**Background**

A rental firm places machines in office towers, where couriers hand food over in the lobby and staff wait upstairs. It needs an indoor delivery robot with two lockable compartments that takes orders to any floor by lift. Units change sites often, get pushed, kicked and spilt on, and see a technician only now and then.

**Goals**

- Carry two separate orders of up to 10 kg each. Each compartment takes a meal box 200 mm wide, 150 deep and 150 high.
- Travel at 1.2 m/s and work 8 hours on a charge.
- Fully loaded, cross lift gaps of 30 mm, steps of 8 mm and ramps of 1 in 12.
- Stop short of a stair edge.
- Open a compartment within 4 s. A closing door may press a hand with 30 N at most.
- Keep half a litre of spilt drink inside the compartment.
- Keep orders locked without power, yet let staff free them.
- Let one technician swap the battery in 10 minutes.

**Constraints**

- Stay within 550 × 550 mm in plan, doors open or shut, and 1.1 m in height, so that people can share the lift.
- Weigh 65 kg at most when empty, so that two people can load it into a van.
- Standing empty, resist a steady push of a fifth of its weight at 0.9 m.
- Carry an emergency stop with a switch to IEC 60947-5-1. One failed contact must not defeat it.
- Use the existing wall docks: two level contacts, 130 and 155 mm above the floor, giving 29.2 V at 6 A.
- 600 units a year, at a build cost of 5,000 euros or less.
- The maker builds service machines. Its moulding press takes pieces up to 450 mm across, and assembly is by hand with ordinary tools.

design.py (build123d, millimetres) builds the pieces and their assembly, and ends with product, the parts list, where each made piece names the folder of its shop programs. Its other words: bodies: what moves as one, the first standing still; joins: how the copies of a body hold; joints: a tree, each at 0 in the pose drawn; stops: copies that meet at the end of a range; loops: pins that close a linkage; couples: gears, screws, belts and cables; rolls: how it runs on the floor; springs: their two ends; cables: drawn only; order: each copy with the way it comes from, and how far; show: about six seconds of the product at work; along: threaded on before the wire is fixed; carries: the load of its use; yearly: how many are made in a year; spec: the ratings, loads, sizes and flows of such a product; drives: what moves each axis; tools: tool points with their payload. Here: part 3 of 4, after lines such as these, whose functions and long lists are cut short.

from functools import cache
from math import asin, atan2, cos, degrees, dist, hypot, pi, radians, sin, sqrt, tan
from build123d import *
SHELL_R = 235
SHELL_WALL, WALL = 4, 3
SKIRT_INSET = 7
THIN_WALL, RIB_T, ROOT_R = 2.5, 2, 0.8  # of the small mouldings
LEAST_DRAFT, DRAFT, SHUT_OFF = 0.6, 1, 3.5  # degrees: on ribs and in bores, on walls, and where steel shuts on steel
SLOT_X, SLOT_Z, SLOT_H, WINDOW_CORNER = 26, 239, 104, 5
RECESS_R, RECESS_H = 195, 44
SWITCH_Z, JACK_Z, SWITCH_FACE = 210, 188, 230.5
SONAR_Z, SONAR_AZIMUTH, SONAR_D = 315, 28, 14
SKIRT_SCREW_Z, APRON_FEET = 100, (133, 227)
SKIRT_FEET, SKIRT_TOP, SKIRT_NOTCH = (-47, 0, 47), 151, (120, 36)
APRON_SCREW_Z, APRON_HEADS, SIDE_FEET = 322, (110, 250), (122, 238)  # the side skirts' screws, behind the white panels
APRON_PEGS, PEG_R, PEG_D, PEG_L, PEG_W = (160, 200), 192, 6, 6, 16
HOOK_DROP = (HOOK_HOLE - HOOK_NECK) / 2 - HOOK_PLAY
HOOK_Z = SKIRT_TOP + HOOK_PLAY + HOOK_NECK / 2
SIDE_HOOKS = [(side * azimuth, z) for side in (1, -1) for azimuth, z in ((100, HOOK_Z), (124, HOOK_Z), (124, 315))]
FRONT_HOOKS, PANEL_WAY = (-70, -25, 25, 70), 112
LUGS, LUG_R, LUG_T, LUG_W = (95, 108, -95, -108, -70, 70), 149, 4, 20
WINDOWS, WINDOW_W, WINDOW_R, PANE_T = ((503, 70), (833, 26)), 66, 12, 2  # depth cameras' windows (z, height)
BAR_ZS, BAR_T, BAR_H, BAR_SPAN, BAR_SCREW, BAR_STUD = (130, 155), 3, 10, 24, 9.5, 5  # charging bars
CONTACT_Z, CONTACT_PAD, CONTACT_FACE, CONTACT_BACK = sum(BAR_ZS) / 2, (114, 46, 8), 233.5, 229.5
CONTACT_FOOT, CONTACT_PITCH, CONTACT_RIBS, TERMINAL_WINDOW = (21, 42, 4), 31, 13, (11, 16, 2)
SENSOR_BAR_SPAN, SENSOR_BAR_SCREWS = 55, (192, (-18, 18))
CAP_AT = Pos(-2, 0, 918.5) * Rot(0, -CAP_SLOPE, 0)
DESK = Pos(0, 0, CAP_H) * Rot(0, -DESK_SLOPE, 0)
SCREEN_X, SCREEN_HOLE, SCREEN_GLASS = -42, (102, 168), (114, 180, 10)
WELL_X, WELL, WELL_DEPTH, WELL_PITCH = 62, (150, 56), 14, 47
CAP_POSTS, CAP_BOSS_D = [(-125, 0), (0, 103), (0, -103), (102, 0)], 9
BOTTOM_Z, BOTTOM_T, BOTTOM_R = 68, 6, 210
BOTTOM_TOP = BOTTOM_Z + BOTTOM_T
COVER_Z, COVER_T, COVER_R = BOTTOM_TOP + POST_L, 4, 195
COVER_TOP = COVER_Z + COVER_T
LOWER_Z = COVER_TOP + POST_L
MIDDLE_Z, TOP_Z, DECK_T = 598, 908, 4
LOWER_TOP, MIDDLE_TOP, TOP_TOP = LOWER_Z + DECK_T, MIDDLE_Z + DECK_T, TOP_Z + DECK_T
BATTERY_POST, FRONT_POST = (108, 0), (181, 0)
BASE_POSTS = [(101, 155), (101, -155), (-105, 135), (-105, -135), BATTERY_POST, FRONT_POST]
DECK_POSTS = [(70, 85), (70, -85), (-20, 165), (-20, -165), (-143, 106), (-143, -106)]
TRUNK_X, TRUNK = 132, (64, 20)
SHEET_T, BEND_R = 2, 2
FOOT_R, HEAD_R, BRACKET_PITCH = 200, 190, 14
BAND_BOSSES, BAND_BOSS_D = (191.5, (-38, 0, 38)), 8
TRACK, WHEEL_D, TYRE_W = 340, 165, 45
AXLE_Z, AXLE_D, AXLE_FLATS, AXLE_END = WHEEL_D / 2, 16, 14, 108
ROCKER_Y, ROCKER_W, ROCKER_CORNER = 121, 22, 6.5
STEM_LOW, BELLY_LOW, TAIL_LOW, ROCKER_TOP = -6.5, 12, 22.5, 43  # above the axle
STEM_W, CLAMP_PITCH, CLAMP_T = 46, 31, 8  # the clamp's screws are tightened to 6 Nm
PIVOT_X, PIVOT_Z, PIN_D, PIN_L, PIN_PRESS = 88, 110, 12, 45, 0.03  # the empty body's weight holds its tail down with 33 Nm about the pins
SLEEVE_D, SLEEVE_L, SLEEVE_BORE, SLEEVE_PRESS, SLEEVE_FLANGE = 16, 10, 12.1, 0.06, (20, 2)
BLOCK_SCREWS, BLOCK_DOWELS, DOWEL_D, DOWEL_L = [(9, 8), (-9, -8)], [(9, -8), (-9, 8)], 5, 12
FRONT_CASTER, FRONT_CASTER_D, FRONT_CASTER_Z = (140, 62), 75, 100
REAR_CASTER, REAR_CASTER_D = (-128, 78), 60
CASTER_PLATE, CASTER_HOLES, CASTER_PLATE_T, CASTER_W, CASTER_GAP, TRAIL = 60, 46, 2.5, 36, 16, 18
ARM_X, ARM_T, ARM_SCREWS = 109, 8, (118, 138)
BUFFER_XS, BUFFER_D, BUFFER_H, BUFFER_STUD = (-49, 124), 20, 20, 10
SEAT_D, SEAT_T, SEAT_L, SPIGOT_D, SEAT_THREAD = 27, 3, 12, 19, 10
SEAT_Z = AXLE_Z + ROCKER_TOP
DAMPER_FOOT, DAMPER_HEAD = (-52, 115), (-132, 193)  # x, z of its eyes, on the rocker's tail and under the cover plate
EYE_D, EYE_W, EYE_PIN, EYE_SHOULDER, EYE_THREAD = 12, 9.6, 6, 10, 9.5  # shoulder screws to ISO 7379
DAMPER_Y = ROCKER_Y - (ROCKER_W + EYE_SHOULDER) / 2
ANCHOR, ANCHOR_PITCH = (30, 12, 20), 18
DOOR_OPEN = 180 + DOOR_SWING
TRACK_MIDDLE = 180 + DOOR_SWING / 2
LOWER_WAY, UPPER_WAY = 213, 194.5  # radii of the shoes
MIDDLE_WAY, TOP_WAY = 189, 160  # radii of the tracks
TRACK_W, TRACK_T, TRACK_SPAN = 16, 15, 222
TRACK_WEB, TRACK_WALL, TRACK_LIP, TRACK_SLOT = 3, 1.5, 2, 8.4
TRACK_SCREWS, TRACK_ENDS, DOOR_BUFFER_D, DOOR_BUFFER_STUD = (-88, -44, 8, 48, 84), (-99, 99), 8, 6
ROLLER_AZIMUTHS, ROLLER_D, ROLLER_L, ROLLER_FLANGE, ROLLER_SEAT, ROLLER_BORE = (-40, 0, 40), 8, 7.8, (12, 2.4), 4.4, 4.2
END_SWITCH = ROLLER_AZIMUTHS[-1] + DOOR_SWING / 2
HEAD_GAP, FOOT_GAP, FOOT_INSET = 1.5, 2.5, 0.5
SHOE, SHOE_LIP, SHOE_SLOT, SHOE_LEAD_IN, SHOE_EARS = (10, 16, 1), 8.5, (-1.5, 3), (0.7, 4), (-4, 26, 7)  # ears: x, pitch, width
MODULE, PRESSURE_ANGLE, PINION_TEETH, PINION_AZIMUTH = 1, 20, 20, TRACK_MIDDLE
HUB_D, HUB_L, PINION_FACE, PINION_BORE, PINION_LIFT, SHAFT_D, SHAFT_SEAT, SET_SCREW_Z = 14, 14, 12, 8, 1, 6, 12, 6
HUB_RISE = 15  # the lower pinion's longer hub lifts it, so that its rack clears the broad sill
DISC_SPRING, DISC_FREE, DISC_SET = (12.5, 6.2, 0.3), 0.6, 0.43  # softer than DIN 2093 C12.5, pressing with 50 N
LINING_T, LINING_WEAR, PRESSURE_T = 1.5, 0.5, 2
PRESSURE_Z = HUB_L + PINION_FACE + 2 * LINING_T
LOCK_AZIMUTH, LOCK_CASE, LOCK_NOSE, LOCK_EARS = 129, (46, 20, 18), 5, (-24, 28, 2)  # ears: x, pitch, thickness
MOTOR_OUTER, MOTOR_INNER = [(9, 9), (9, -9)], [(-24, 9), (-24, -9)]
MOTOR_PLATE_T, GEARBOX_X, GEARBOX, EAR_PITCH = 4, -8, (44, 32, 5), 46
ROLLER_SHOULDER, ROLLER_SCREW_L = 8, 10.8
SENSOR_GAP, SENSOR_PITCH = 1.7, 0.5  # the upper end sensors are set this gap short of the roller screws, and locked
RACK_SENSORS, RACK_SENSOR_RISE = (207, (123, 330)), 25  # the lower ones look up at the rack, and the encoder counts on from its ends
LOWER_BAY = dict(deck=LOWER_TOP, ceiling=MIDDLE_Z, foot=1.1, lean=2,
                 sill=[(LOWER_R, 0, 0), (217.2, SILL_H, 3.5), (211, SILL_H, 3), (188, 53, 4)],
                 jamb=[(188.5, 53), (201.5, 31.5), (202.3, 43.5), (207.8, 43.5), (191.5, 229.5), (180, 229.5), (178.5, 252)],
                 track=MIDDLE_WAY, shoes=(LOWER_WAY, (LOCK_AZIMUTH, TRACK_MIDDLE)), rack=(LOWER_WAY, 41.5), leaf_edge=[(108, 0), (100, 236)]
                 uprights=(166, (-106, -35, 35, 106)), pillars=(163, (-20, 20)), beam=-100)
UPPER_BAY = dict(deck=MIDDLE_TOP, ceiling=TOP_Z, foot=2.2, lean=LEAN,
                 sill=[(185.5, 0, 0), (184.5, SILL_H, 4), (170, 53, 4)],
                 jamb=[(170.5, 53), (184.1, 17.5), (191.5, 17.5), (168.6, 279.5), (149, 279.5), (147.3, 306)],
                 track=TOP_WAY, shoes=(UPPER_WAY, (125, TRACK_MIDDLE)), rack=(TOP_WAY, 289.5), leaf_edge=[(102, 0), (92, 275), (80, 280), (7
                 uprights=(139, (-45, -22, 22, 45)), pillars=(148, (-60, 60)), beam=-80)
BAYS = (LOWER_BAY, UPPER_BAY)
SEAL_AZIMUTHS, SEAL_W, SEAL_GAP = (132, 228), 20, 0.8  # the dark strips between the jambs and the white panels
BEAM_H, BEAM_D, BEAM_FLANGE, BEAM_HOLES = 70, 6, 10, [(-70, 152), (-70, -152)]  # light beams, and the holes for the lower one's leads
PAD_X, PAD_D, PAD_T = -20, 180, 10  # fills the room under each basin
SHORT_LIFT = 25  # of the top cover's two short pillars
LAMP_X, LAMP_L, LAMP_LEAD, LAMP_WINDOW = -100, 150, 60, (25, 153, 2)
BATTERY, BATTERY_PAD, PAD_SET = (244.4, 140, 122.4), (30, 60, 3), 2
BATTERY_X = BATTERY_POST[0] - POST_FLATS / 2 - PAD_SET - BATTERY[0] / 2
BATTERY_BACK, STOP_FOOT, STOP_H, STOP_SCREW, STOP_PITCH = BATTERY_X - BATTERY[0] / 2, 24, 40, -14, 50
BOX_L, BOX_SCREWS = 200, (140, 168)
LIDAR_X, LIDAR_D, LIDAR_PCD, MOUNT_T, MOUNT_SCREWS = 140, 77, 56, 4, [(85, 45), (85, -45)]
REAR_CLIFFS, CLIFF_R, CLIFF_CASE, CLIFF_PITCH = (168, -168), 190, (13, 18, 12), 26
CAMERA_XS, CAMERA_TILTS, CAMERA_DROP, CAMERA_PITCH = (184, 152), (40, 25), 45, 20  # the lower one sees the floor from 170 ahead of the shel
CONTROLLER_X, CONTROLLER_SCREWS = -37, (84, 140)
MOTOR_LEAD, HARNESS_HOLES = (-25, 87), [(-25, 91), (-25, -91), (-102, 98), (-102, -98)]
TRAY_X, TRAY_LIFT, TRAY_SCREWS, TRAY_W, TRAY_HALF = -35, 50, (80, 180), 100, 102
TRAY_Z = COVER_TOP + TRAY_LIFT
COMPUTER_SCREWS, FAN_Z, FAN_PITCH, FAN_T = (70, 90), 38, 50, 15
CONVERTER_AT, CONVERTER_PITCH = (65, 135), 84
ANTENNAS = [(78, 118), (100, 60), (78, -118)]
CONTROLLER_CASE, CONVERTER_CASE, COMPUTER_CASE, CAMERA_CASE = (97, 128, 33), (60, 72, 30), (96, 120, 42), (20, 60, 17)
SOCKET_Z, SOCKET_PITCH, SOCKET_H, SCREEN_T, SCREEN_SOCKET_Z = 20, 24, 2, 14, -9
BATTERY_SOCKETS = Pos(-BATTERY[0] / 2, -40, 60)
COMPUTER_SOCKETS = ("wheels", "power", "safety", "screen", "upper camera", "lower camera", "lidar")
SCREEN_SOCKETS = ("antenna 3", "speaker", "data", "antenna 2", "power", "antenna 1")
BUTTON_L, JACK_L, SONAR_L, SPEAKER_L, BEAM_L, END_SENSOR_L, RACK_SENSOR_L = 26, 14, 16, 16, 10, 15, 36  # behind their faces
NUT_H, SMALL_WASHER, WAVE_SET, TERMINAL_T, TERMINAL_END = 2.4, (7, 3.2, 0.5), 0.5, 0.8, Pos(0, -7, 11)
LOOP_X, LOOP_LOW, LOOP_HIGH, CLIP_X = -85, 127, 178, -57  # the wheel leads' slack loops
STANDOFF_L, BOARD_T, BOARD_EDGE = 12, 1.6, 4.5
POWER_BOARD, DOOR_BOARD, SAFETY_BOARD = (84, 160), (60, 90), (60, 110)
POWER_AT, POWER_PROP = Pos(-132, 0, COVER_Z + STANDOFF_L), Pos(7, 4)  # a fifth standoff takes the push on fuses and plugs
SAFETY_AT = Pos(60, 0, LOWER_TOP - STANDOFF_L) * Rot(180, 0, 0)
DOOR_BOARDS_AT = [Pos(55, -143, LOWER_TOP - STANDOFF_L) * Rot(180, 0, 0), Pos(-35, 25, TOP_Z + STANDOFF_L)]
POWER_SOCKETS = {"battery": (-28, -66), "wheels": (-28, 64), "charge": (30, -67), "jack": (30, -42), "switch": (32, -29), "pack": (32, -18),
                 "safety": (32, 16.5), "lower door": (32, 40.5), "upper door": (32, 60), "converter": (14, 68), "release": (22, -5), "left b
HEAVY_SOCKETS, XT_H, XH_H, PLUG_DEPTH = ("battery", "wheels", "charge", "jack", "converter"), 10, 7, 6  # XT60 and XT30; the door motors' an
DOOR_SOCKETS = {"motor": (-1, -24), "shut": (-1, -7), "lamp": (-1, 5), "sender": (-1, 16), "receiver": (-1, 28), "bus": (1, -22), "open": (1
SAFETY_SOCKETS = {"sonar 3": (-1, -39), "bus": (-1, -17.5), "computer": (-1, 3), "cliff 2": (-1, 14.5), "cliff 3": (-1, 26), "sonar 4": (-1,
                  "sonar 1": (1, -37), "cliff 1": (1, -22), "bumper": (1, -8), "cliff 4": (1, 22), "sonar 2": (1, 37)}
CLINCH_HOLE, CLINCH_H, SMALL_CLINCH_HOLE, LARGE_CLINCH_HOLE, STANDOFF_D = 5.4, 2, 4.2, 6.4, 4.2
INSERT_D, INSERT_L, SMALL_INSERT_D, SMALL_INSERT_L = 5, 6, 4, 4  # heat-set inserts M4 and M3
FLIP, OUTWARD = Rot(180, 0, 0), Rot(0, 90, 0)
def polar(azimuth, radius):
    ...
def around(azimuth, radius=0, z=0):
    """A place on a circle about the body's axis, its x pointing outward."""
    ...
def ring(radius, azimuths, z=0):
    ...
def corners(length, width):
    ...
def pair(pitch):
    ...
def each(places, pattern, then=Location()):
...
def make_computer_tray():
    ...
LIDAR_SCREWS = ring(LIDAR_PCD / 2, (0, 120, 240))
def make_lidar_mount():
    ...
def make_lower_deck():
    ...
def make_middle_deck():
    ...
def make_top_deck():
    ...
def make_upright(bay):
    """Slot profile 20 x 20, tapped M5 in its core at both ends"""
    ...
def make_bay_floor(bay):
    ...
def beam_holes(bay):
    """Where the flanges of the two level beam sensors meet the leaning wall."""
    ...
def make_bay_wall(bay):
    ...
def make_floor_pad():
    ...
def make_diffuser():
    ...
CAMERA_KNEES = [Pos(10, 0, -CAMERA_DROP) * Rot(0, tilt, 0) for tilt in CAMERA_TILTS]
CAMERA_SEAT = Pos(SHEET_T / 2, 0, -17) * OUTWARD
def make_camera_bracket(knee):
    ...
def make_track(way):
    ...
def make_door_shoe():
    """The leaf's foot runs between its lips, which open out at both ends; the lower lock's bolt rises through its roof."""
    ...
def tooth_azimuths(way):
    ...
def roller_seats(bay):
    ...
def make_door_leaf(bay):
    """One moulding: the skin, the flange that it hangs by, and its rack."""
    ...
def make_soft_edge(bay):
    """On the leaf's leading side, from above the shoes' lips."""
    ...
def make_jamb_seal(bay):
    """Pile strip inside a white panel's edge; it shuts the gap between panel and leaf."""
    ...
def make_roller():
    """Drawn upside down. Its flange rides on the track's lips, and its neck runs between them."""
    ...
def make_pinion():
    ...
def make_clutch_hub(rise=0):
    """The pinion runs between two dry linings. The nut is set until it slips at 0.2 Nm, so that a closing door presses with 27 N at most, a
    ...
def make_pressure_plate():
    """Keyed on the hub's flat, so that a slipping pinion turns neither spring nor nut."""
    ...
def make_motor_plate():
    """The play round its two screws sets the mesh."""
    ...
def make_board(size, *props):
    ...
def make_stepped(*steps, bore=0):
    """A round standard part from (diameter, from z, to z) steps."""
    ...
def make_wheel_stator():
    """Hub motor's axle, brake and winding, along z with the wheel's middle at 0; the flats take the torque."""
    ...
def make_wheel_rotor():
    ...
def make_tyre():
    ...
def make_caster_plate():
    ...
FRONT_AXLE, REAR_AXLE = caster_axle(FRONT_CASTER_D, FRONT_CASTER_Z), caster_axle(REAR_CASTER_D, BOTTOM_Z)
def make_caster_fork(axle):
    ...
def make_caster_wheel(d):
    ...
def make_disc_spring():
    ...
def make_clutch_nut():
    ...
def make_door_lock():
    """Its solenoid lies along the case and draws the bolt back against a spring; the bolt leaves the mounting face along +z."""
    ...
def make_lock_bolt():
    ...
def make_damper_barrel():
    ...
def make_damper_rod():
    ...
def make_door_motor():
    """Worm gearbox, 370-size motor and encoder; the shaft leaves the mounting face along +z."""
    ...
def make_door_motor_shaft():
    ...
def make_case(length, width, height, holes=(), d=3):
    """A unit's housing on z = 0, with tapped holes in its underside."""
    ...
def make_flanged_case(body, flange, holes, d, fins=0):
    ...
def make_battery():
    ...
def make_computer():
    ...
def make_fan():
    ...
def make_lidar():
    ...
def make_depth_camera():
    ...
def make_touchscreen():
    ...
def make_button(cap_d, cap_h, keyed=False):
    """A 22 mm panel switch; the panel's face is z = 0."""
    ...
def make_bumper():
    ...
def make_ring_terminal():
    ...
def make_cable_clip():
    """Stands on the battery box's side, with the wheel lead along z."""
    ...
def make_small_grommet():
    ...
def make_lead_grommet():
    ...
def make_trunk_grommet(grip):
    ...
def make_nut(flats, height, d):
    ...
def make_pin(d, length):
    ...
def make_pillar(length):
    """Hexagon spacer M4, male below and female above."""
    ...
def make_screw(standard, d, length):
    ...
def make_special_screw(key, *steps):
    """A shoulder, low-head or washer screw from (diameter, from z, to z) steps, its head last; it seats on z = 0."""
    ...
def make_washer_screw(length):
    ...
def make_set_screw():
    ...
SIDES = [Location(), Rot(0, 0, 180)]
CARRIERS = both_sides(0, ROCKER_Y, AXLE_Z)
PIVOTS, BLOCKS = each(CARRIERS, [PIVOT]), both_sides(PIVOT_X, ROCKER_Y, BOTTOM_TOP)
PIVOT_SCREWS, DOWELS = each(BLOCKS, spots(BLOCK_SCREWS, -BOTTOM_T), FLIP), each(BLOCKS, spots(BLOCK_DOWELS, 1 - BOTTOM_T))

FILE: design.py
ROCKER_BUFFERS = each(both_sides(0, ROCKER_Y, BOTTOM_TOP), [Pos(x, 0) for x in BUFFER_XS])
SEATS = both_sides(0, ROCKER_Y, SEAT_Z) + each(both_sides(0, ROCKER_Y, COVER_Z), [FLIP])
DAMPER_LEAN = Rot(0, degrees(atan2(DAMPER_HEAD[0] - DAMPER_FOOT[0], DAMPER_HEAD[1] - DAMPER_FOOT[1])), 0)
DAMPER_FEET, DAMPER_HEADS = (both_sides(x, DAMPER_Y, z) for x, z in (DAMPER_FOOT, DAMPER_HEAD))
DAMPER_SCREWS = [eye * way * Pos(0, 0, -EYE_SHOULDER / 2) for eye, way in zip(DAMPER_FEET + DAMPER_HEADS, TO_SIDES[::-1] + TO_SIDES)]
ANCHORS = each(both_sides(DAMPER_HEAD[0], DAMPER_Y - (EYE_SHOULDER + ANCHOR[1]) / 2, COVER_Z), [FLIP])
ANCHOR_SCREWS = each(ANCHORS, ANCHOR_HOLES)
WHEELS = each(SIDES, [Pos(0, TRACK / 2, AXLE_Z)], Rot(-90, 0, 0))
FRONT_CASTERS, REAR_CASTERS = both_sides(*FRONT_CASTER, FRONT_CASTER_Z), both_sides(*REAR_CASTER, BOTTOM_Z)
CASTER_SCREWS = each(REAR_CASTERS + FRONT_CASTERS, corners(CASTER_HOLES, CASTER_HOLES), Pos(0, 0, -CASTER_PLATE_T) * FLIP)
CLIFF_SENSORS = each(ring(CLIFF_R, REAR_CLIFFS, BOTTOM_Z), [FLIP]) + LOOKOUTS
CLIFF_SCREWS = each(CLIFF_SENSORS, pair(CLIFF_PITCH), Pos(0, 0, 2))
FOOT_BRACKETS = each(ring(0, SIDE_FEET + APRON_FEET + SKIRT_FEET), [FOOT_BASE])
HEAD_BRACKETS = each(ring(0, APRON_HEADS), [HEAD_BASE])
FOOT_SCREWS, HEAD_SCREWS = (each(brackets, pair(BRACKET_PITCH), Pos(0, 0, SHEET_T)) for brackets in (FOOT_BRACKETS, HEAD_BRACKETS))
CLINCH_NUTS = each(HEAD_BRACKETS, [HEAD_NUT]) + each(FOOT_BRACKETS, [FOOT_NUT])
SIDE_SCREWS, SKIRT_SCREWS = (each(nuts, [Pos(0, 0, CLINCH_H + WALL)]) for nuts in (CLINCH_NUTS[:4], CLINCH_NUTS[4:]))
PEGS = ring(PEG_R, APRON_PEGS, LOWER_Z)
BATTERY_AT, BATTERY_STOP = Pos(BATTERY_X, 0, BOTTOM_TOP), Pos(BATTERY_BACK - PAD_SET, 0, BOTTOM_TOP)
BATTERY_PADS = each([BATTERY_AT], ring(BATTERY[0] / 2, (0, 180), STOP_H / 2), OUTWARD)
BATTERY_SCREWS = each([BATTERY_AT], corners(*BOX_SCREWS), Pos(0, 0, SHEET_T))
STOP_NUTS = each([BATTERY_STOP * Pos(STOP_SCREW, 0, SHEET_T)], pair(STOP_PITCH))
POST_SCREWS = [*each(spots(BASE_POSTS, BOTTOM_Z), [FLIP]), *spots(BASE_POSTS, COVER_TOP), *each(spots(DECK_POSTS, COVER_Z), [FLIP]), *spots(DECK_POSTS, LOWER_TOP)]
CONTACT_SCREWS = each([Pos(*FRONT_POST, BOTTOM_TOP + CONTACT_FOOT[2])], pair(CONTACT_PITCH))
SENSOR_BAR_HOLES = each(ring(*SENSOR_BAR_SCREWS, LOWER_Z - WALL), [FLIP])

SMALL_GROMMETS = spots(BEAM_HOLES, LOWER_TOP) + [Pos(LAMP_X, LAMP_LEAD, z) for z in (MIDDLE_TOP, TOP_TOP)]
CONTROLLER = Pos(CONTROLLER_X, 0, COVER_TOP)
CONVERTER = Pos(*CONVERTER_AT, LOWER_Z) * Rot(0, 0, 90) * FLIP
UNIT_SCREWS = each([CONTROLLER], corners(*CONTROLLER_SCREWS), Pos(0, 0, 3)) + each([CONVERTER], pair(CONVERTER_PITCH), Pos(0, 0, 3)) + SENSOR_BAR_HOLES
TRAY = Pos(TRAY_X, 0, TRAY_Z)
COMPUTER = TRAY * Pos(0, 0, SHEET_T)
BEHIND_SHEET = Pos(0, 0, -SHEET_T) * FLIP
FAN_NUTS = each([TRAY * FAN_AT], corners(FAN_PITCH, FAN_PITCH), BEHIND_SHEET)
TRAY_PILLARS = each([Pos(TRAY_X, 0, COVER_TOP)], corners(*TRAY_SCREWS))
POWER_HOLES = each([POWER_AT], [*board_holes(POWER_BOARD), POWER_PROP])
HANGING_HOLES = each([SAFETY_AT], board_holes(SAFETY_BOARD)) + each(DOOR_BOARDS_AT[:1], board_holes(DOOR_BOARD))
TOP_BOARD_HOLES = each(DOOR_BOARDS_AT[1:], board_holes(DOOR_BOARD))
BOARD_HOLES = POWER_HOLES + HANGING_HOLES + TOP_BOARD_HOLES

LOWER_PILLARS, UPPER_PILLARS = (ring(*bay["pillars"], bay["deck"]) for bay in BAYS)
UPRIGHT_SCREWS = [*each(ring(*LOWER_BAY["uprights"], LOWER_Z), [FLIP]), *ring(*LOWER_BAY["uprights"], MIDDLE_TOP),
                  *each(ring(*UPPER_BAY["uprights"], MIDDLE_Z), [FLIP]), *ring(*UPPER_BAY["uprights"], TOP_TOP)]
BEAMS = [Pos(0, 0, bay["deck"]) * place for bay in BAYS for place in beam_holes(bay)]
LAMPS = [Pos(LAMP_X, 0, bay["ceiling"]) * Rot(0, 0, 90) * FLIP for bay in BAYS]
CAMERA_BRACKETS = [Pos(x, 0, bay["ceiling"]) for x, bay in zip(CAMERA_XS, BAYS)]
CAMERAS = [bracket * knee * CAMERA_SEAT for bracket, knee in zip(CAMERA_BRACKETS, CAMERA_KNEES)]
CAMERA_SCREWS = [screw for bracket, camera in zip(CAMERA_BRACKETS, CAMERAS) for screw in each([camera * BEHIND_SHEET, bracket * Pos(0, 0, DECK_T)], pair(CAMERA_PITCH))]

TRACKS = [around(TRACK_MIDDLE, 0, bay["ceiling"]) * FLIP for bay in BAYS]
TRACK_HOLES, BUFFERS = ([each([track], ring(bay["track"], azimuths, TRACK_WEB)) for track, bay in zip(TRACKS, BAYS)] for azimuths in (TRACK_SCREWS, TRACK_ENDS))
SHOES = [place for bay in BAYS for place in ring(*bay["shoes"], bay["deck"])]
SHOE_SCREWS = each(SHOES, pair(SHOE_EARS[1]), Pos(SHOE_EARS[0], 0, THIN_WALL))
BAND_AT = around(180, 0, MIDDLE_TOP)
BAND_SCREWS = each([BAND_AT], ring(*BAND_BOSSES, -DECK_T), FLIP)
END_SWITCHES = ring(*RACK_SENSORS, LOWER_Z) + each(ring(TOP_WAY, (TRACK_MIDDLE - END_SWITCH, TRACK_MIDDLE + END_SWITCH), TOP_TOP), [FLIP])
END_SENSORS = each(END_SWITCHES[:2], [Pos(0, 0, DECK_T + RACK_SENSOR_RISE)]) + each(END_SWITCHES[2:], [Pos(0, 0, DECK_T + TRACK_T + HEAD_GAP - ROLLER_SCREW_L - SENSOR_GAP)])
LEAVES = [around(DOOR_OPEN, 0, bay["deck"]) for bay in BAYS]
ROLLER_SCREWS = [leaf * place for leaf, bay in zip(LEAVES, BAYS) for place in roller_seats(bay)]
# The lower door is driven and locked at its foot, the upper at its head: the way, and the deck's face with z toward the door.
DRIVEN_WAYS = [(LOWER_WAY, Pos(0, 0, LOWER_TOP)), (TOP_WAY, Pos(0, 0, TOP_Z) * FLIP)]

DRIVE_FACES = [pinion_at(way) * face for way, face in DRIVEN_WAYS]
DOOR_MOTORS = each(DRIVE_FACES, [Pos(0, 0, -DECK_T - MOTOR_PLATE_T)])
DRIVE_SCREWS = each(DOOR_MOTORS, pair(EAR_PITCH), Pos(GEARBOX_X, 0) * FLIP)
LOCKS = [around(LOCK_AZIMUTH, way) * face * Pos(0, 0, -DECK_T) for way, face in DRIVEN_WAYS]
LOCK_SCREWS = each(LOCKS, pair(LOCK_EARS[1]), Pos(LOCK_EARS[0], 0, -LOCK_EARS[2]) * FLIP)


def mesh_turn(way):
    """Degrees by which the pinion stands turned, so that a tooth lies in the nearest gap of the open door."""
    return min((DOOR_OPEN + azimuth - PINION_AZIMUTH for azimuth in tooth_azimuths(way)), key=abs) * door_ratio(way)


HUBS = [pinion_at(way) * Rot(0, 0, mesh_turn(way)) * face * Pos(0, 0, PINION_LIFT) for way, face in DRIVEN_WAYS]
PINIONS = [HUBS[0] * Pos(0, 0, HUB_RISE), HUBS[1]]
SET_SCREWS = each(HUBS, [Pos(0.5 - SHAFT_D / 2 - 4, 0, SET_SCREW_Z)], Rot(0, -90, 0))
LININGS = each(PINIONS, [Pos(0, 0, HUB_L), Pos(0, 0, PRESSURE_Z - LINING_T)])
CLUTCHES = each(PINIONS, [Pos(0, 0, PRESSURE_Z + PRESSURE_T + DISC_SET)])

SONARS = FRONT_SONARS + [on_skin(180 - side * SONAR_AZIMUTH, SONAR_Z, SKIRT_INSET) for side in (1, -1)]
SONAR_NUTS = each(SONARS[:2], [Pos(0, 0, -WALL) * FLIP]) + each(SONARS[2:], [Pos(0, 0, -WALL - 0.2) * FLIP])
HOOKS = [on_skin(*place) for place in SIDE_HOOKS] + [on_skin(azimuth, HOOK_Z) for azimuth in FRONT_HOOKS]
LUG_SEATS, CAP_SEATS = ring(LUG_R, LUGS, TOP_TOP + LUG_T), each(spots(CAP_POSTS[:3], TOP_Z), [FLIP])
# The top cover is screwed down at its low end and through two pillars; a third pillar takes the blow on the stop button.
CAP_BOSSES = [Pos(x, y, TOP_TOP + lift) for (x, y), lift in zip(CAP_POSTS, (0, SHORT_LIFT, SHORT_LIFT, TRAY_LIFT))]
SMALL_INSERTS = each(LOOKOUTS, pair(CLIFF_PITCH)) + ROLLER_SCREWS + each(BAND_SCREWS, [Pos(0, 0, -DECK_T)])
BAR_HOLES = each(BARS, bar_screws()[:2]) + each(BARS, bar_screws()[2:])
BAR_WASHERS = [hole * Pos(0, 0, CONTACT_BACK + (hole.position.Z - CONTACT_LOW - BAR_H / 2) * tan(radians(LEAST_DRAFT)) - SHELL_R) * FLIP for hole in BAR_HOLES[:4]]
BAR_NUTS = each(BAR_WASHERS, [Pos(0, 0, SMALL_WASHER[2])]) + each(TERMINALS, [Pos(0, 0, TERMINAL_T + WAVE_SET)])
MAIN_SWITCH, JACK = (around(180, SWITCH_FACE, z) * OUTWARD for z in (SWITCH_Z, JACK_Z))
SCREEN, BUTTON_WELL = (CAP_AT * DESK * Pos(x, 0) for x in (SCREEN_X, WELL_X))
STOP_BUTTON, RELEASE_BUTTON, GRILLE = (BUTTON_WELL * Pos(0, y, -WELL_DEPTH) for y in (0, WELL_PITCH, -WELL_PITCH))
BEHIND_WALL = Pos(0, 0, -WALL) * FLIP
BUTTON_NUTS = [MAIN_SWITCH * Pos(0, 0, -3.05) * BEHIND_WALL, STOP_BUTTON * BEHIND_WALL, RELEASE_BUTTON * BEHIND_WALL]

# Tapped holes of each plate, by thread size. In the decks, M5 has the sensors' fine pitch.
BOTTOM_TAPS = {3: plan(CLIFF_SCREWS[:4]), 4: plan(FOOT_SCREWS + CONTACT_SCREWS), 5: plan(CASTER_SCREWS[:8] + BATTERY_SCREWS), 6: plan(ROCKER_BUFFERS)}
COVER_TAPS = {4: plan(UNIT_SCREWS[:4] + TRAY_PILLARS + ANCHOR_SCREWS) + MOUNT_SCREWS, 5: plan(SEATS[2:])}
LOWER_TAPS = {3: plan(SHOE_SCREWS[:4] + LOCK_SCREWS[:2]), 4: plan(HEAD_SCREWS + UNIT_SCREWS[4:] + LOWER_PILLARS + DRIVE_SCREWS[:2]), 5: plan(END_SWITCHES[:2])}
MIDDLE_TAPS = {3: plan(TRACK_HOLES[0] + BUFFERS[0] + SHOE_SCREWS[4:]), 4: plan(UPPER_PILLARS)}
TOP_TAPS = {3: plan(TRACK_HOLES[1] + BUFFERS[1] + LOCK_SCREWS[2:]), 4: plan(LUG_SEATS + DRIVE_SCREWS[2:]) + CAP_POSTS[3:], 5: plan(END_SWITCHES[2:]) + ANTENNAS}

SCREWS = {"Post screw": ("ISO7380", 6, 16), "Clamp screw": ("ISO4762", 6, 20), "Caster screw": ("ISO7380", 5, 8), "Battery box screw": ("ISO7380", 5, 8),
          "Upright screw": ("ISO7380", 5, 16), "Bracket screw": ("ISO7380", 4, 8), "Skirt screw": ("ISO7380", 4, 8), "Unit screw": ("ISO7380", 4, 8),
          "Pillar screw": ("ISO7380", 4, 8), "Recess screw": ("ISO7380", 4, 12), "Lock screw": ("ISO7380", 3, 6),
          "Fan screw": ("ISO7380", 4, 20), "Board screw": ("ISO7380", 3, 8), "Cliff sensor screw": ("ISO7380", 3, 6), "Computer screw": ("ISO7380", 3, 8),
          "Camera screw": ("ISO7380", 3, 8), "Drive screw": ("ISO7380", 4, 8), "Shoe screw": ("ISO7380", 3, 6), "Motor screw": ("ISO10642", 3, 8),
          "Track screw": ("ISO10642", 3, 8), "Band screw": ("ISO10642", 3, 8), "Lidar screw": ("ISO10642", 3, 8), "Bar screw": ("ISO10642", 3, 12),
          "Pivot screw": ("ISO4762", 6, 20), "Arm screw": ("ISO4762", 6, 25), "Seat screw": ("ISO7380", 5, 20), "Battery stop screw": ("ISO7380", 5, 12),
          "Contact pad screw": ("ISO7380", 4, 10), "Anchor screw": ("ISO4762", 4, 25)}
WASHER_SCREWS = {"Lug screw": 10, "Top cover screw": 10}

if __name__ == "__main__":
    screw = {name: make_screw(*size) for name, size in SCREWS.items()} | {name: make_washer_screw(length) for name, length in WASHER_SCREWS.items()}

    def copies(piece, places, then=Location()):
        return [place * then * piece for place in places]

    assembly = Compound(children=[
        Pos(0, 0, BOTTOM_Z) * make_bottom_plate(),  # Bottom plate-1
        Pos(0, 0, COVER_Z) * make_cover_plate(),  # Cover plate-1
        *copies(make_post(), spots(BASE_POSTS, BOTTOM_TOP) + spots(DECK_POSTS, COVER_TOP), around(30)),  # Post
        *copies(screw["Post screw"], POST_SCREWS),  # Post screw
        *copies(make_wheel_carrier(), CARRIERS),  # Wheel carrier
        *copies(make_axle_clamp(), CARRIERS, Pos(0, 0, -AXLE_FLATS / 2 - CLAMP_T)),  # Axle clamp
        *copies(screw["Clamp screw"], each(CARRIERS, ring(CLAMP_PITCH / 2, (0, 180), -AXLE_FLATS / 2 - CLAMP_T)), FLIP),  # Clamp screw
        *copies(make_sleeve(), each(PIVOTS, TO_SIDES), Pos(0, 0, ROCKER_W / 2 + SLEEVE_FLANGE[1]) * FLIP),  # Sleeve
        *copies(make_pivot_block(), BLOCKS),  # Pivot block
        *copies(make_pin(PIN_D, PIN_L), PIVOTS, TO_SIDES[0] * Pos(0, 0, -PIN_L / 2)),  # Pivot pin
        *copies(make_pin(DOWEL_D, DOWEL_L), DOWELS),  # Dowel
        *copies(screw["Pivot screw"], PIVOT_SCREWS),  # Pivot screw
        *copies(make_caster_arm(), [Pos(0, 0, FRONT_CASTER_Z), Pos(0, 0, FRONT_CASTER_Z + ARM_T) * FLIP]),  # Caster arm
        *copies(screw["Arm screw"], each(CARRIERS, [Pos(x, 0, ROCKER_TOP) for x in ARM_SCREWS])),  # Arm screw
        *copies(make_spring_seat(), SEATS),  # Spring seat
        *copies(screw["Seat screw"], SEATS, Pos(0, 0, SEAT_L)),  # Seat screw
        *copies(make_spring(), SEATS[:2], Pos(0, 0, SEAT_T)),  # Spring
        *copies(make_stepped((BUFFER_D, 0, BUFFER_H), (6, -BUFFER_STUD, 0)), ROCKER_BUFFERS),  # Rocker buffer
        *copies(make_damper_barrel(), DAMPER_HEADS, DAMPER_LEAN * FLIP),  # Damper barrel
        *copies(make_damper_rod(), DAMPER_FEET, DAMPER_LEAN),  # Damper rod
        *copies(make_special_screw(3, (5, -EYE_THREAD, 0), (EYE_PIN, 0, EYE_SHOULDER), (10, EYE_SHOULDER, EYE_SHOULDER + 4.5)), DAMPER_SCREWS),  # Damper screw
        *copies(make_damper_anchor(), ANCHORS),  # Damper anchor
        *copies(screw["Anchor screw"], ANCHOR_SCREWS),  # Anchor screw
        *copies(make_wheel_stator(), WHEELS),  # Wheel stator
        *copies(make_wheel_rotor(), WHEELS),  # Wheel rotor
        *copies(make_tube(35, 17.06, 8), each(WHEELS, [Pos(0, 0, 11), Pos(0, 0, -19)])),  # Wheel bearing
        *copies(make_tyre(), WHEELS),  # Tyre
        *copies(make_caster_plate(), FRONT_CASTERS),  # Front caster plate
        *copies(make_caster_fork(FRONT_AXLE), FRONT_CASTERS),  # Front caster fork
        *copies(make_caster_wheel(FRONT_CASTER_D), FRONT_CASTERS, FRONT_AXLE),  # Front caster wheel
        *copies(make_caster_plate(), REAR_CASTERS),  # Caster plate
        *copies(make_caster_fork(REAR_AXLE), REAR_CASTERS),  # Caster fork
        *copies(make_caster_wheel(REAR_CASTER_D), REAR_CASTERS, REAR_AXLE),  # Caster wheel
        *copies(screw["Caster screw"], CASTER_SCREWS),  # Caster screw
        BATTERY_AT * make_battery(),  # Battery-1
        *copies(make_battery_pad(), BATTERY_PADS),  # Battery pad
        BATTERY_STOP * make_battery_stop(),  # Battery stop-1
        *copies(make_stepped((LARGE_CLINCH_HOLE, -0.9, 0), (8.7, 0, CLINCH_H), bore=5), STOP_NUTS),  # Large clinch nut
        *copies(screw["Battery stop screw"], spots(plan(STOP_NUTS), BOTTOM_Z), FLIP),  # Battery stop screw
        BATTERY_AT * make_battery_box(),  # Battery box-1
        *copies(make_cable_clip(), [Pos(CLIP_X, 0, LOOP_HIGH) * side * Pos(0, MOTOR_LEAD[1]) for side in SIDES], OUTWARD),  # Cable clip
        *copies(screw["Battery box screw"], BATTERY_SCREWS),  # Battery box screw
        *copies(make_flanged_case(CLIFF_CASE, (CLIFF_CASE[0], CLIFF_PITCH + 8, 2), pair(CLIFF_PITCH), 3), CLIFF_SENSORS),  # Cliff sensor
        *copies(screw["Cliff sensor screw"], CLIFF_SCREWS),  # Cliff sensor screw
        Location() * make_sensor_bar(),  # Sensor bar-1
        *copies(make_stepped((SMALL_INSERT_D, -SMALL_INSERT_L, 0), bore=3), SMALL_INSERTS),  # Small insert
        *copies(make_cover_bracket(FOOT_NUT), FOOT_BRACKETS),  # Skirt bracket
        *copies(make_cover_bracket(HEAD_NUT), HEAD_BRACKETS),  # Apron bracket
        *copies(screw["Bracket screw"], FOOT_SCREWS + HEAD_SCREWS),  # Bracket screw
        *copies(make_stepped((CLINCH_HOLE, -0.9, 0), (7.9, 0, CLINCH_H), bore=4), CLINCH_NUTS + FAN_NUTS),  # Clinch nut
        *copies(make_stepped((SMALL_CLINCH_HOLE, -0.9, 0), (6.3, 0, 1.5), bore=3), each(CAMERA_BRACKETS, pair(CAMERA_PITCH), BEHIND_SHEET)),  # Small clinch nut
        *copies(make_lead_grommet(), spots(HARNESS_HOLES, COVER_Z)),  # Lead grommet
        *copies(make_small_grommet(), SMALL_GROMMETS),  # Small grommet
        CONTROLLER * make_flanged_case(CONTROLLER_CASE, (97, 150, 3), corners(*CONTROLLER_SCREWS), 4, 11),  # Wheel controller-1
        CONVERTER * make_flanged_case(CONVERTER_CASE, (60, 94, 3), pair(CONVERTER_PITCH), 4, 7),  # Converter-1
        *copies(screw["Unit screw"], UNIT_SCREWS),  # Unit screw
        *copies(make_pillar(TRAY_LIFT), TRAY_PILLARS + LOWER_PILLARS + spots(CAP_POSTS[3:], TOP_TOP) + UPPER_PILLARS),  # Long pillar
        *copies(make_pillar(SHORT_LIFT), each(CAP_BOSSES[1:3], [FLIP])),  # Short pillar
        *copies(screw["Pillar screw"], spots(plan(TRAY_PILLARS), TRAY_Z + SHEET_T) + [place for bay in BAYS for place in ring(*bay["pillars"], floor_z(bay))]),  # Pillar screw
        TRAY * make_computer_tray(),  # Computer tray-1
        COMPUTER * make_computer(),  # Computer-1
        *copies(screw["Computer screw"], each([TRAY], corners(*COMPUTER_SCREWS)), FLIP),  # Computer screw
        TRAY * FAN_AT * make_fan(),  # Fan-1
        *copies(screw["Fan screw"], each([TRAY * FAN_AT], corners(FAN_PITCH, FAN_PITCH)), Pos(0, 0, FAN_T)),  # Fan screw
        POWER_AT * make_board(POWER_BOARD, POWER_PROP),  # Power board-1
        SAFETY_AT * make_board(SAFETY_BOARD),  # Safety board-1
        *copies(make_board(DOOR_BOARD), DOOR_BOARDS_AT),  # Door board
        *copies(make_tube(STANDOFF_D, 3, STANDOFF_L), BOARD_HOLES, Pos(0, 0, -STANDOFF_L)),  # Standoff
        *copies(screw["Board screw"], BOARD_HOLES, Pos(0, 0, BOARD_T)),  # Board screw
        Pos(0, 0, COVER_TOP) * make_lidar_mount(),  # Lidar mount-1
        Pos(LIDAR_X, 0, COVER_TOP + MOUNT_T) * make_lidar(),  # Lidar-1
        *copies(screw["Lidar screw"], each([Pos(LIDAR_X, 0, COVER_TOP)], LIDAR_SCREWS), FLIP),  # Lidar screw
        Pos(0, 0, SLOT_Z - RECESS_H / 2) * make_recess_dish(-1),  # Recess floor-1
        Pos(0, 0, SLOT_Z + RECESS_H / 2) * FLIP * make_recess_dish(1),  # Recess roof-1
        Plane.YZ.offset(SLOT_X - WALL).location * Pos(0, SLOT_Z) * make_recess_wall(),  # Recess wall-1
        *copies(screw["Recess screw"], spots(MOUNT_SCREWS, SLOT_Z - RECESS_H / 2)),  # Recess screw
        Pos(0, 0, LOWER_Z) * make_lower_deck(),  # Lower deck-1
        Pos(0, 0, MIDDLE_Z) * make_middle_deck(),  # Middle deck-1
        Pos(0, 0, TOP_Z) * make_top_deck(),  # Top deck-1
        *copies(make_upright(LOWER_BAY), ring(*LOWER_BAY["uprights"], LOWER_TOP)),  # Lower upright
        *copies(make_upright(UPPER_BAY), ring(*UPPER_BAY["uprights"], MIDDLE_TOP)),  # Upper upright
        *copies(screw["Upright screw"], UPRIGHT_SCREWS),  # Upright screw
        *copies(make_trunk_grommet(DECK_T), [Pos(TRUNK_X, 0, z) for z in (LOWER_Z, MIDDLE_Z, TOP_Z)]),  # Trunk grommet
        Pos(0, 0, LOWER_TOP) * make_bay_floor(LOWER_BAY),  # Lower bay floor-1
        Pos(0, 0, MIDDLE_TOP) * make_bay_floor(UPPER_BAY),  # Upper bay floor-1
        Pos(0, 0, LOWER_TOP) * make_bay_wall(LOWER_BAY),  # Lower bay wall-1
        Pos(0, 0, MIDDLE_TOP) * make_bay_wall(UPPER_BAY),  # Upper bay wall-1
        *copies(make_floor_pad(), [Pos(PAD_X, 0, z) for z in (LOWER_TOP, MIDDLE_TOP)]),  # Floor pad
        *copies(make_stepped((BEAM_D, -BEAM_L, 0), (BEAM_FLANGE, 0, 1)), BEAMS),  # Beam sensor
        *copies(make_case(LAMP_L - 10, 8, 2), LAMPS),  # LED strip
        *copies(make_diffuser(), LAMPS),  # Diffuser
        CAMERA_BRACKETS[0] * make_camera_bracket(CAMERA_KNEES[0]),  # Floor camera bracket-1
        CAMERA_BRACKETS[1] * make_camera_bracket(CAMERA_KNEES[1]),  # Camera bracket-1
        *copies(make_depth_camera(), CAMERAS),  # Depth camera
        *copies(screw["Camera screw"], CAMERA_SCREWS),  # Camera screw
        TRACKS[0] * make_track(MIDDLE_WAY),  # Middle track-1
        TRACKS[1] * make_track(TOP_WAY),  # Top track-1
        *copies(screw["Track screw"], sum(TRACK_HOLES, [])),  # Track screw
        *copies(make_stepped((DOOR_BUFFER_D, 0, DOOR_BUFFER_D), (3, -DOOR_BUFFER_STUD, 0)), sum(BUFFERS, [])),  # Door buffer
        *copies(make_door_shoe(), SHOES),  # Door shoe
        *copies(screw["Shoe screw"], SHOE_SCREWS),  # Shoe screw
        *copies(make_stepped((5, -RACK_SENSOR_L, 0)), END_SENSORS[:2]),  # Rack sensor
        *copies(make_stepped((5, -END_SENSOR_L, 0)), END_SENSORS[2:]),  # End sensor
        *copies(make_nut(7, 2.5, 5), END_SWITCHES, FLIP),  # End sensor nut
        LEAVES[0] * make_door_leaf(LOWER_BAY),  # Lower leaf-1
        LEAVES[1] * make_door_leaf(UPPER_BAY),  # Upper leaf-1
        LEAVES[0] * make_soft_edge(LOWER_BAY),  # Lower soft edge-1
        LEAVES[1] * make_soft_edge(UPPER_BAY),  # Upper soft edge-1
        *copies(make_roller(), ROLLER_SCREWS, Pos(0, 0, HEAD_GAP + TRACK_LIP + ROLLER_SEAT) * FLIP),  # Roller
        *copies(make_special_screw(2, (3, -SMALL_INSERT_L, 0), (4, 0, ROLLER_SHOULDER), (7, ROLLER_SHOULDER, ROLLER_SCREW_L)), ROLLER_SCREWS),  # Roller screw
        *copies(make_door_motor(), DOOR_MOTORS),  # Door motor
        *copies(make_door_motor_shaft(), HUBS, Pos(0, 0, -PINION_LIFT - DECK_T - MOTOR_PLATE_T)),  # Door motor shaft
        HUBS[0] * make_clutch_hub(HUB_RISE),  # Long clutch hub-1
        HUBS[1] * make_clutch_hub(),  # Clutch hub-1
        *copies(make_pinion(), PINIONS, Pos(0, 0, HUB_L + LINING_T)),  # Pinion
        *copies(make_tube(HUB_D, PINION_BORE + 0.2, LINING_T), LININGS),  # Clutch lining
        *copies(make_pressure_plate(), PINIONS, Pos(0, 0, PRESSURE_Z)),  # Pressure plate
        *copies(make_disc_spring(), CLUTCHES),  # Disc spring
        *copies(make_clutch_nut(), CLUTCHES),  # Clutch nut
        *copies(make_set_screw(), SET_SCREWS),  # Set screw
        *copies(make_motor_plate(), DOOR_MOTORS),  # Motor plate
        *copies(screw["Drive screw"], DRIVE_SCREWS),  # Drive screw
        *copies(screw["Motor screw"], each(DOOR_MOTORS, spots(MOTOR_INNER + MOTOR_OUTER, MOTOR_PLATE_T))),  # Motor screw
        *copies(make_door_lock(), LOCKS),  # Door lock
        *copies(make_lock_bolt(), LOCKS),  # Lock bolt
        *copies(screw["Lock screw"], LOCK_SCREWS),  # Lock screw
        around(180) * make_apron(),  # Apron-1
        *copies(make_apron_peg(), PEGS),  # Apron peg
        Location() * make_left_skirt(),  # Left skirt-1
        Location() * make_right_skirt(),  # Right skirt-1
        *copies(make_special_screw(2, (4, -8, 0), (8, 0, 1.5)), SIDE_SCREWS),  # Side skirt screw
        Location() * make_front_skirt(),  # Front skirt-1
        *copies(screw["Skirt screw"], SKIRT_SCREWS),  # Skirt screw
        Location() * make_bumper(),  # Bumper-1
        around(180) * make_switch_plate(),  # Switch plate-1
        MAIN_SWITCH * make_button(23, 4),  # Main switch-1
        JACK * make_stepped((8, -JACK_L, 0), (11, 0, 1.5), bore=5.6),  # Charging jack-1
        JACK * Pos(0, 0, -2.55) * BEHIND_WALL * make_nut(10, 2, 8),  # Jack nut-1
        *copies(make_stepped((SONAR_D, -SONAR_L, 0), (SONAR_D + 2, 0, 0.8)), SONARS),  # Ultrasonic sensor
        *copies(make_tube(19, SONAR_D, 3), SONAR_NUTS),  # Sensor nut
        BAND_AT * make_band(),  # Band-1
        *copies(screw["Band screw"], BAND_SCREWS),  # Band screw
        Location() * make_front_shell(),  # Front shell-1
        Location() * make_left_panel(),  # Left panel-1
        Location() * make_right_panel(),  # Right panel-1
        *copies(make_shell_hook(), HOOKS),  # Shell hook
        *copies(make_shell_lug(), ring(LUG_R, LUGS, TOP_TOP)),  # Shell lug
        *copies(screw["Lug screw"], LUG_SEATS),  # Lug screw
        *copies(make_seam_tab(), ring(0, (90, 270), MIDDLE_Z)),  # Seam tab
        *copies(make_jamb_seal(LOWER_BAY), ring(0, SEAL_AZIMUTHS, LOWER_TOP)),  # Lower jamb seal
        *copies(make_jamb_seal(UPPER_BAY), ring(0, SEAL_AZIMUTHS, MIDDLE_TOP)),  # Upper jamb seal
        Location() * make_camera_pane(*WINDOWS[0]),  # Lower pane-1
        Location() * make_camera_pane(*WINDOWS[1]),  # Upper pane-1

        Location() * make_contact_pad(),  # Contact pad-1
        *copies(screw["Contact pad screw"], CONTACT_SCREWS),  # Contact pad screw
        *copies(make_charging_bar(), BARS),  # Charging bar
        *copies(screw["Bar screw"], BAR_HOLES),  # Bar screw
        *copies(make_tube(*SMALL_WASHER), BAR_WASHERS),  # Bar washer
        *copies(make_tube(*SMALL_WASHER), TERMINALS, Pos(0, 0, TERMINAL_T)),  # Wave washer
        *copies(make_nut(5.5, NUT_H, 3), BAR_NUTS),  # Bar nut
        *copies(make_ring_terminal(), TERMINALS),  # Ring terminal
        Location() * make_top_cover(),  # Top cover-1
        *copies(make_stepped((INSERT_D, -INSERT_L, 0), bore=4), CAP_BOSSES[:3], FLIP),  # Insert
        *copies(screw["Top cover screw"], CAP_SEATS),  # Top cover screw
        SCREEN * make_screen_tape(),  # Screen tape-1
        SCREEN * make_touchscreen(),  # Touchscreen-1
        STOP_BUTTON * make_button(38, 20, keyed=True),  # Stop button-1
        RELEASE_BUTTON * make_button(23, 4),  # Release button-1
        *copies(make_tube(27, 22, 3), BUTTON_NUTS),  # Button nut
        GRILLE * BEHIND_WALL * make_stepped((40, 0, 5), (22, 5, SPEAKER_L)),  # Speaker-1
        *copies(make_stepped((5, -DECK_T, 0), (12, 0, 10), (9, 10, 45)), spots(ANTENNAS, TOP_TOP)),  # Antenna
    ])


# ---------------------------------------------------------------- Order of assembly

UP, DOWN, FRONT, BACK, LEFT, RIGHT = [0, 0, 1], [0, 0, -1], [1, 0, 0], [-1, 0, 0], [0, 1, 0], [0, -1, 0]


def names(piece, first, last=None):
    return [f"{piece}-{k}" for k in range(first, (last or first) + 1)]


def axis_of(place, way=1):
    return list(place.z_axis.direction * way)


def put(what, way=UP, travel=40):
    return {"put": [what] if isinstance(what, str) else what, "from": way, "travel": travel}


def put_along(piece, places, first, last, way=1, travel=25):
    """One step a copy, each along its own axis."""
    return [put(f"{piece}-{k}", axis_of(places[k - 1], way), travel) for k in range(first, last + 1)]


def group(name, first, *steps, way=UP, travel=150):
    """Built aside on its first piece, then put in."""
    return [{"group": name, "steps": [{"put": [first]}, *steps]}, put("@" + name, way, travel)]


def hung(name, first, azimuth, *steps):
    """A white panel: brought in a little high, then dropped onto its hooks."""
    return [group(name, first, *steps)[0], {"put": ["@" + name], "path": [[0, 0, HOOK_DROP], [*polar(azimuth, 260), 0]]}]


def panel_fittings(k):
    return [*names("Shell hook", 3 * k - 2, 3 * k), *names("Shell lug", 2 * k - 1, 2 * k), f"Seam tab-{k}", f"Lower jamb seal-{k}", f"Upper jamb seal-{k}"]


def two(piece, k):
    return names(piece, 2 * k - 1, 2 * k)


def wheel_unit(k):
    motor = [f"Wheel stator-{k}", f"Wheel rotor-{k}", f"Tyre-{k}", *two("Wheel bearing", k)]
    return group(f"wheel unit {k}", f"Wheel carrier-{k}", put(f"Sleeve-{2 * k - 1}", LEFT), put(f"Sleeve-{2 * k}", RIGHT),
                 *group(f"pivot {k}", f"Pivot block-{k}", put(two("Dowel", k), DOWN), way=DOWN, travel=60), put(f"Pivot pin-{k}", LEFT, 60),
                 put(motor, axis_of(WHEELS[k - 1]), 60), put([f"Axle clamp-{k}", f"Caster arm-{k}"], DOWN), put(two("Clamp screw", k), DOWN),
                 put([f"Spring seat-{k}", *two("Arm screw", k)]), put(f"Seat screw-{k}"),
                 put([f"Damper barrel-{k}", f"Damper rod-{k}"], axis_of(DAMPER_SCREWS[k - 1])), *put_along("Damper screw", DAMPER_SCREWS, k, k), travel=220)


def bracket(copy, nut, way):
    return group(f"bracket {nut}", copy, *put_along("Clinch nut", CLINCH_NUTS, nut, nut), way=way, travel=40)


def clutch(k):
    first, second = two("Clutch lining", k)
    return [first, f"Pinion-{k}", second, f"Pressure plate-{k}", f"Disc spring-{k}", f"Clutch nut-{k}"]


CLUTCH_HUBS, DOOR_SENSORS = ["Long clutch hub-1", "Clutch hub-1"], ["Rack sensor", "End sensor"]


def door_drive(k, way):
    """Motor, pinion, end sensors and lock on a deck; way points from the deck toward the door."""
    away = [-v for v in way]
    drive, _ = group(f"drive {k}", f"Motor plate-{k}", put([f"Door motor-{k}", f"Door motor shaft-{k}"], away), put(names("Motor screw", 4 * k - 3, 4 * k), way),
                     put(CLUTCH_HUBS[k - 1], way), *put_along("Set screw", SET_SCREWS, k, k), *[put(copy, way) for copy in clutch(k)])
    return [drive, {"put": [f"@drive {k}"], "path": [[*polar(PINION_AZIMUTH, -2), 0], [65 * v for v in away]]},
            put(two("Drive screw", k) + two(DOOR_SENSORS[k - 1], 1), away), put(two("End sensor nut", k), away),
            put([f"Door lock-{k}", f"Lock bolt-{k}"], away), put(two("Lock screw", k), away)]


def shoes(k):
    return [put(two("Door shoe", k)), put(names("Shoe screw", 4 * k - 3, 4 * k))]


def hangers(k):
    """A door's inserts, rollers and roller screws."""
    return names("Small insert", 3 * k + 2, 3 * k + 4), names("Roller", 3 * k - 2, 3 * k), names("Roller screw", 3 * k - 2, 3 * k)


def door(k, level, track):
    """The track goes under its deck, the door is run in from its open end, and the second buffer shuts that end."""
    built, _ = group(f"door {k}", f"{level} leaf-1", put(f"{level} soft edge-1", [*polar(DOOR_OPEN, -1), 0]), *map(put, hangers(k)))
    return [put(track, DOWN), put([*names("Track screw", 5 * k - 4, 5 * k), f"Door buffer-{2 * k - 1}"], DOWN), built,
            {**put(f"@door {k}", DOWN), "turn": {"at": [0, 0, 0], "axis": UP, "angle": -210}}, put(f"Door buffer-{2 * k}", DOWN)]


def liner(k, level):
    return [*group(f"liner {k}", f"{level} bay floor-1", put(f"{level} bay wall-1"), *put_along("Beam sensor", BEAMS, 2 * k - 1, 2 * k), travel=320),
            put(names("Pillar screw", 2 * k + 3, 2 * k + 4))]


CAMERA_HOSTS = ["Floor camera bracket-1", "Camera bracket-1"]


def ceiling(k):
    camera = CAMERAS[k - 1]
    return [put([f"Trunk grommet-{k + 1}", f"Small grommet-{k + 2}"]), put(f"LED strip-{k}", DOWN), put(f"Diffuser-{k}", DOWN),
            *group(f"camera {k}", CAMERA_HOSTS[k - 1], put(names("Small clinch nut", 2 * k - 1, 2 * k), DOWN, 20),
                   put(f"Depth camera-{k}", axis_of(camera)), put(names("Camera screw", 4 * k - 3, 4 * k - 2), axis_of(camera, -1)), way=DOWN),
            put(names("Camera screw", 4 * k - 1, 4 * k))]


ABOVE_DESK, BELOW_DESK = axis_of(SCREEN), axis_of(SCREEN, -1)
ORDER = [
    # Base
    {"put": ["Bottom plate-1"]},
    put(names("Cliff sensor", 1, 2), DOWN), put(names("Cliff sensor screw", 1, 4), DOWN),
    *[step for k in range(1, 8) for step in bracket(f"Skirt bracket-{k}", k + 2, UP)], put(names("Bracket screw", 1, 14)),
    put(names("Post", 1, 6) + names("Rocker buffer", 1, 4)), put(names("Post screw", 1, 6), DOWN),
    put("Battery box-1", UP, 150), put(names("Battery box screw", 1, 4)), put("Cable clip-1", LEFT, 15), put("Cable clip-2", RIGHT, 15),
    *wheel_unit(1), *wheel_unit(2), put(names("Pivot screw", 1, 4), DOWN), put(names("Spring", 1, 2), UP, 100),
    *[put([f"{caster} {part}-{k}" for part in ("plate", "fork", "wheel")], DOWN, 60) for caster in ("Caster", "Front caster") for k in (1, 2)], put(names("Caster screw", 1, 16), DOWN, 110),
    *group("contacts", "Contact pad-1", put(names("Charging bar", 1, 2), FRONT), *put_along("Bar screw", BAR_HOLES, 1, 6), *put_along("Bar washer", BAR_WASHERS, 1, 4),
           *put_along("Ring terminal", TERMINALS, 1, 2), *put_along("Wave washer", TERMINALS, 1, 2), *put_along("Bar nut", BAR_NUTS, 1, 6)),
    put(names("Contact pad screw", 1, 2)),
    *group("cover plate", "Cover plate-1", put(names("Standoff", 1, 5) + names("Spring seat", 3, 4) + names("Damper anchor", 1, 2), DOWN), put(names("Lead grommet", 1, 4) + names("Post", 7, 12)),
           put(names("Post screw", 13, 18) + names("Seat screw", 3, 4) + names("Anchor screw", 1, 4), DOWN)),
    put(names("Post screw", 7, 12)), *put_along("Damper screw", DAMPER_SCREWS, 3, 4),
    # Electronics bay
    *group("lidar", "Lidar mount-1", put("Lidar-1"), put(names("Lidar screw", 1, 3), DOWN)),
    *group("recess", "Recess wall-1", put(["Recess floor-1", "Recess roof-1"], FRONT), travel=170), put(names("Recess screw", 1, 2), UP, 80),
    put(["Wheel controller-1", "Power board-1"], UP, 150), put(names("Unit screw", 1, 4) + names("Board screw", 1, 5) + names("Long pillar", 1, 4)),
    *group("computer", "Computer tray-1", put(names("Clinch nut", 10, 13), RIGHT),
           put("Computer-1"), put(names("Computer screw", 1, 4), DOWN), put("Fan-1", LEFT), put(names("Fan screw", 1, 4), LEFT)),
    put(names("Pillar screw", 1, 4)),
    # Lower bay
    *group("lower deck", "Lower deck-1", put(names("Standoff", 6, 13) + names("Small grommet", 1, 2) + ["Trunk grommet-1"]), *shoes(1), *door_drive(1, UP),
           put(names("Lower upright", 1, 4)), put(names("Upright screw", 1, 4), DOWN),
           *bracket("Apron bracket-1", 1, DOWN), *bracket("Apron bracket-2", 2, DOWN), put(["Safety board-1", "Door board-1", "Converter-1"], DOWN),
           *group("sensors", "Sensor bar-1", *put_along("Small insert", CLIFF_SCREWS[4:], 1, 4), *put_along("Cliff sensor", CLIFF_SENSORS, 3, 4), *put_along("Cliff sensor screw", CLIFF_SCREWS, 5, 8),
                  *put_along("Ultrasonic sensor", SONARS, 1, 2), *put_along("Sensor nut", SONAR_NUTS, 1, 2), way=DOWN),
           put(names("Bracket screw", 15, 18) + names("Board screw", 6, 13) + names("Unit screw", 5, 8), DOWN)),
    put(names("Post screw", 19, 24) + names("Long pillar", 5, 6)), put("Floor pad-1"),
    *liner(1, "Lower"),
    # Upper bay. Each deck comes down with its door hanging from it, and the door's foot drops into its shoe
    *group("middle deck", "Middle deck-1", *shoes(2), *group("band", "Band-1", put(names("Small insert", 11, 13), DOWN)), put(names("Band screw", 1, 3), DOWN),
           put(names("Upper upright", 1, 4)), put(names("Upright screw", 9, 12), DOWN), *door(1, "Lower", "Middle track-1"), *ceiling(1), travel=320),
    put(names("Upright screw", 5, 8) + names("Long pillar", 8, 9)), put("Floor pad-2"),
    *liner(2, "Upper"),
    *group("top deck", "Top deck-1", put(names("Standoff", 14, 17), DOWN), *door(2, "Upper", "Top track-1"), *door_drive(2, DOWN), *ceiling(2), travel=320),
    put(names("Upright screw", 13, 16) + names("Antenna", 1, 3) + ["Door board-2", "Long pillar-7"]), put(names("Board screw", 14, 17)),
    # Covers
    put("Left skirt-1", LEFT, 100), put("Right skirt-1", RIGHT, 100), *put_along("Side skirt screw", SIDE_SCREWS, 1, 4),
    *group("skirt", "Front skirt-1", put("Bumper-1", FRONT, 260), way=FRONT, travel=260), *put_along("Skirt screw", SKIRT_SCREWS, 3, 5),
    *[step for k, side, azimuth in ((1, "Left", PANEL_WAY), (2, "Right", -PANEL_WAY)) for step in
      hung(f"side {k}", f"{side} panel-1", azimuth, put(panel_fittings(k), [*polar(azimuth, -1), 0]))],
    *hung("front", "Front shell-1", 0, *put_along("Shell hook", HOOKS, 7, 10, -1), put(names("Shell lug", 5, 6) + ["Lower pane-1", "Upper pane-1"], BACK)),
    put(names("Lug screw", 1, 6)),
    *group("top", "Top cover-1", put(names("Insert", 1, 3), DOWN), put(names("Short pillar", 1, 2), DOWN),
           put("Screen tape-1", ABOVE_DESK), put(["Touchscreen-1", "Stop button-1", "Release button-1"], ABOVE_DESK, 60), put(["Speaker-1", *names("Button nut", 2, 3)], BELOW_DESK)),
    {"put": names("Top cover screw", 1, 3), "path": [[0, 0, -60], [-320, 0, 0]]},  # through the upper bay
    # Battery and apron go in last, the way they come out for service, with every other cover on
    *group("battery", "Battery-1", put("Battery pad-1", FRONT), put("Battery pad-2", BACK), way=BACK, travel=360),
    *group("battery stop", "Battery stop-1", put(names("Large clinch nut", 1, 2)), way=BACK, travel=80), put(names("Battery stop screw", 1, 2), DOWN),
    group("apron", "Apron-1", put("Switch plate-1", BACK), put(["Main switch-1", "Charging jack-1"], BACK), put(["Button nut-1", "Jack nut-1", *names("Apron peg", 1, 2)], FRONT),
          *put_along("Ultrasonic sensor", SONARS, 3, 4), *put_along("Sensor nut", SONAR_NUTS, 3, 4))[0],
    {"put": ["@apron"], "path": [[0, 0, -PEG_L - 1], [-140, 0, 0]]}, *put_along("Skirt screw", SKIRT_SCREWS, 1, 2),
]


# ---------------------------------------------------------------- Harness
# A port is the mouth of a socket or the root of a lead; its z points the way out.

LEAD_BEND = 3.4  # diameters
RED, DARK, GREY = "red rubber", "black rubber", "grey rubber"


def behind(place, length):
    return place * Pos(0, 0, -length) * FLIP


def power_port(name, pole=0):
    """The heavy sockets have minus and plus side by side; pole is the offset to one of them."""
    return POWER_AT * Pos(*POWER_SOCKETS[name]) * Pos(pole, 0, BOARD_T + (XT_H if name in HEAVY_SOCKETS else XH_H))


def edge_port(board, size, side, y):
    return board * Pos(side * (size[0] / 2 - PLUG_DEPTH), y, BOARD_T + XH_H / 2) * Rot(0, side * 90, 0)


def door_port(k, name):
    return edge_port(DOOR_BOARDS_AT[k], DOOR_BOARD, *DOOR_SOCKETS[name])


def safety_port(name):
    return edge_port(SAFETY_AT, SAFETY_BOARD, *SAFETY_SOCKETS[name])


def unit_port(place, case, x, y):
    return place * Pos(x * SOCKET_PITCH / 2, y * (case[1] / 2 + SOCKET_H), SOCKET_Z) * Rot(-y * 90, 0, 0)


def controller_port(x, y):
    return unit_port(CONTROLLER, CONTROLLER_CASE, x, y)


def converter_port(x, y):
    return unit_port(CONVERTER, CONVERTER_CASE, x, y)


def computer_port(name):
    return unit_port(COMPUTER, COMPUTER_CASE, COMPUTER_SOCKETS.index(name) - len(COMPUTER_SOCKETS) // 2, -1)


def screen_port(name):
    y = SOCKET_PITCH * (SCREEN_SOCKETS.index(name) - (len(SCREEN_SOCKETS) - 1) / 2)
    return SCREEN * Pos(SCREEN_HOLE[0] / 2 - SOCKET_H, y, SCREEN_SOCKET_Z) * OUTWARD


def battery_port(y):
    return BATTERY_AT * BATTERY_SOCKETS * Pos(-SOCKET_H, y) * Rot(0, -90, 0)


def camera_port(k, side):
    return CAMERAS[k] * Pos(0, side * CAMERA_CASE[1] / 2, CAMERA_CASE[2] / 2) * Rot(-side * 90, 0, 0)


def cliff_port(place):
    return place * Pos(CLIFF_CASE[0] / 2, 0, CLIFF_CASE[2] / 2) * OUTWARD


def lock_port(k, side):
    """The lead and the release cord leave the case's inner end side by side."""
    return LOCKS[k] * Pos(LOCK_NOSE - LOCK_CASE[0], side * LOCK_CASE[1] / 4, 4 - LOCK_CASE[2]) * Rot(0, -90, 0)
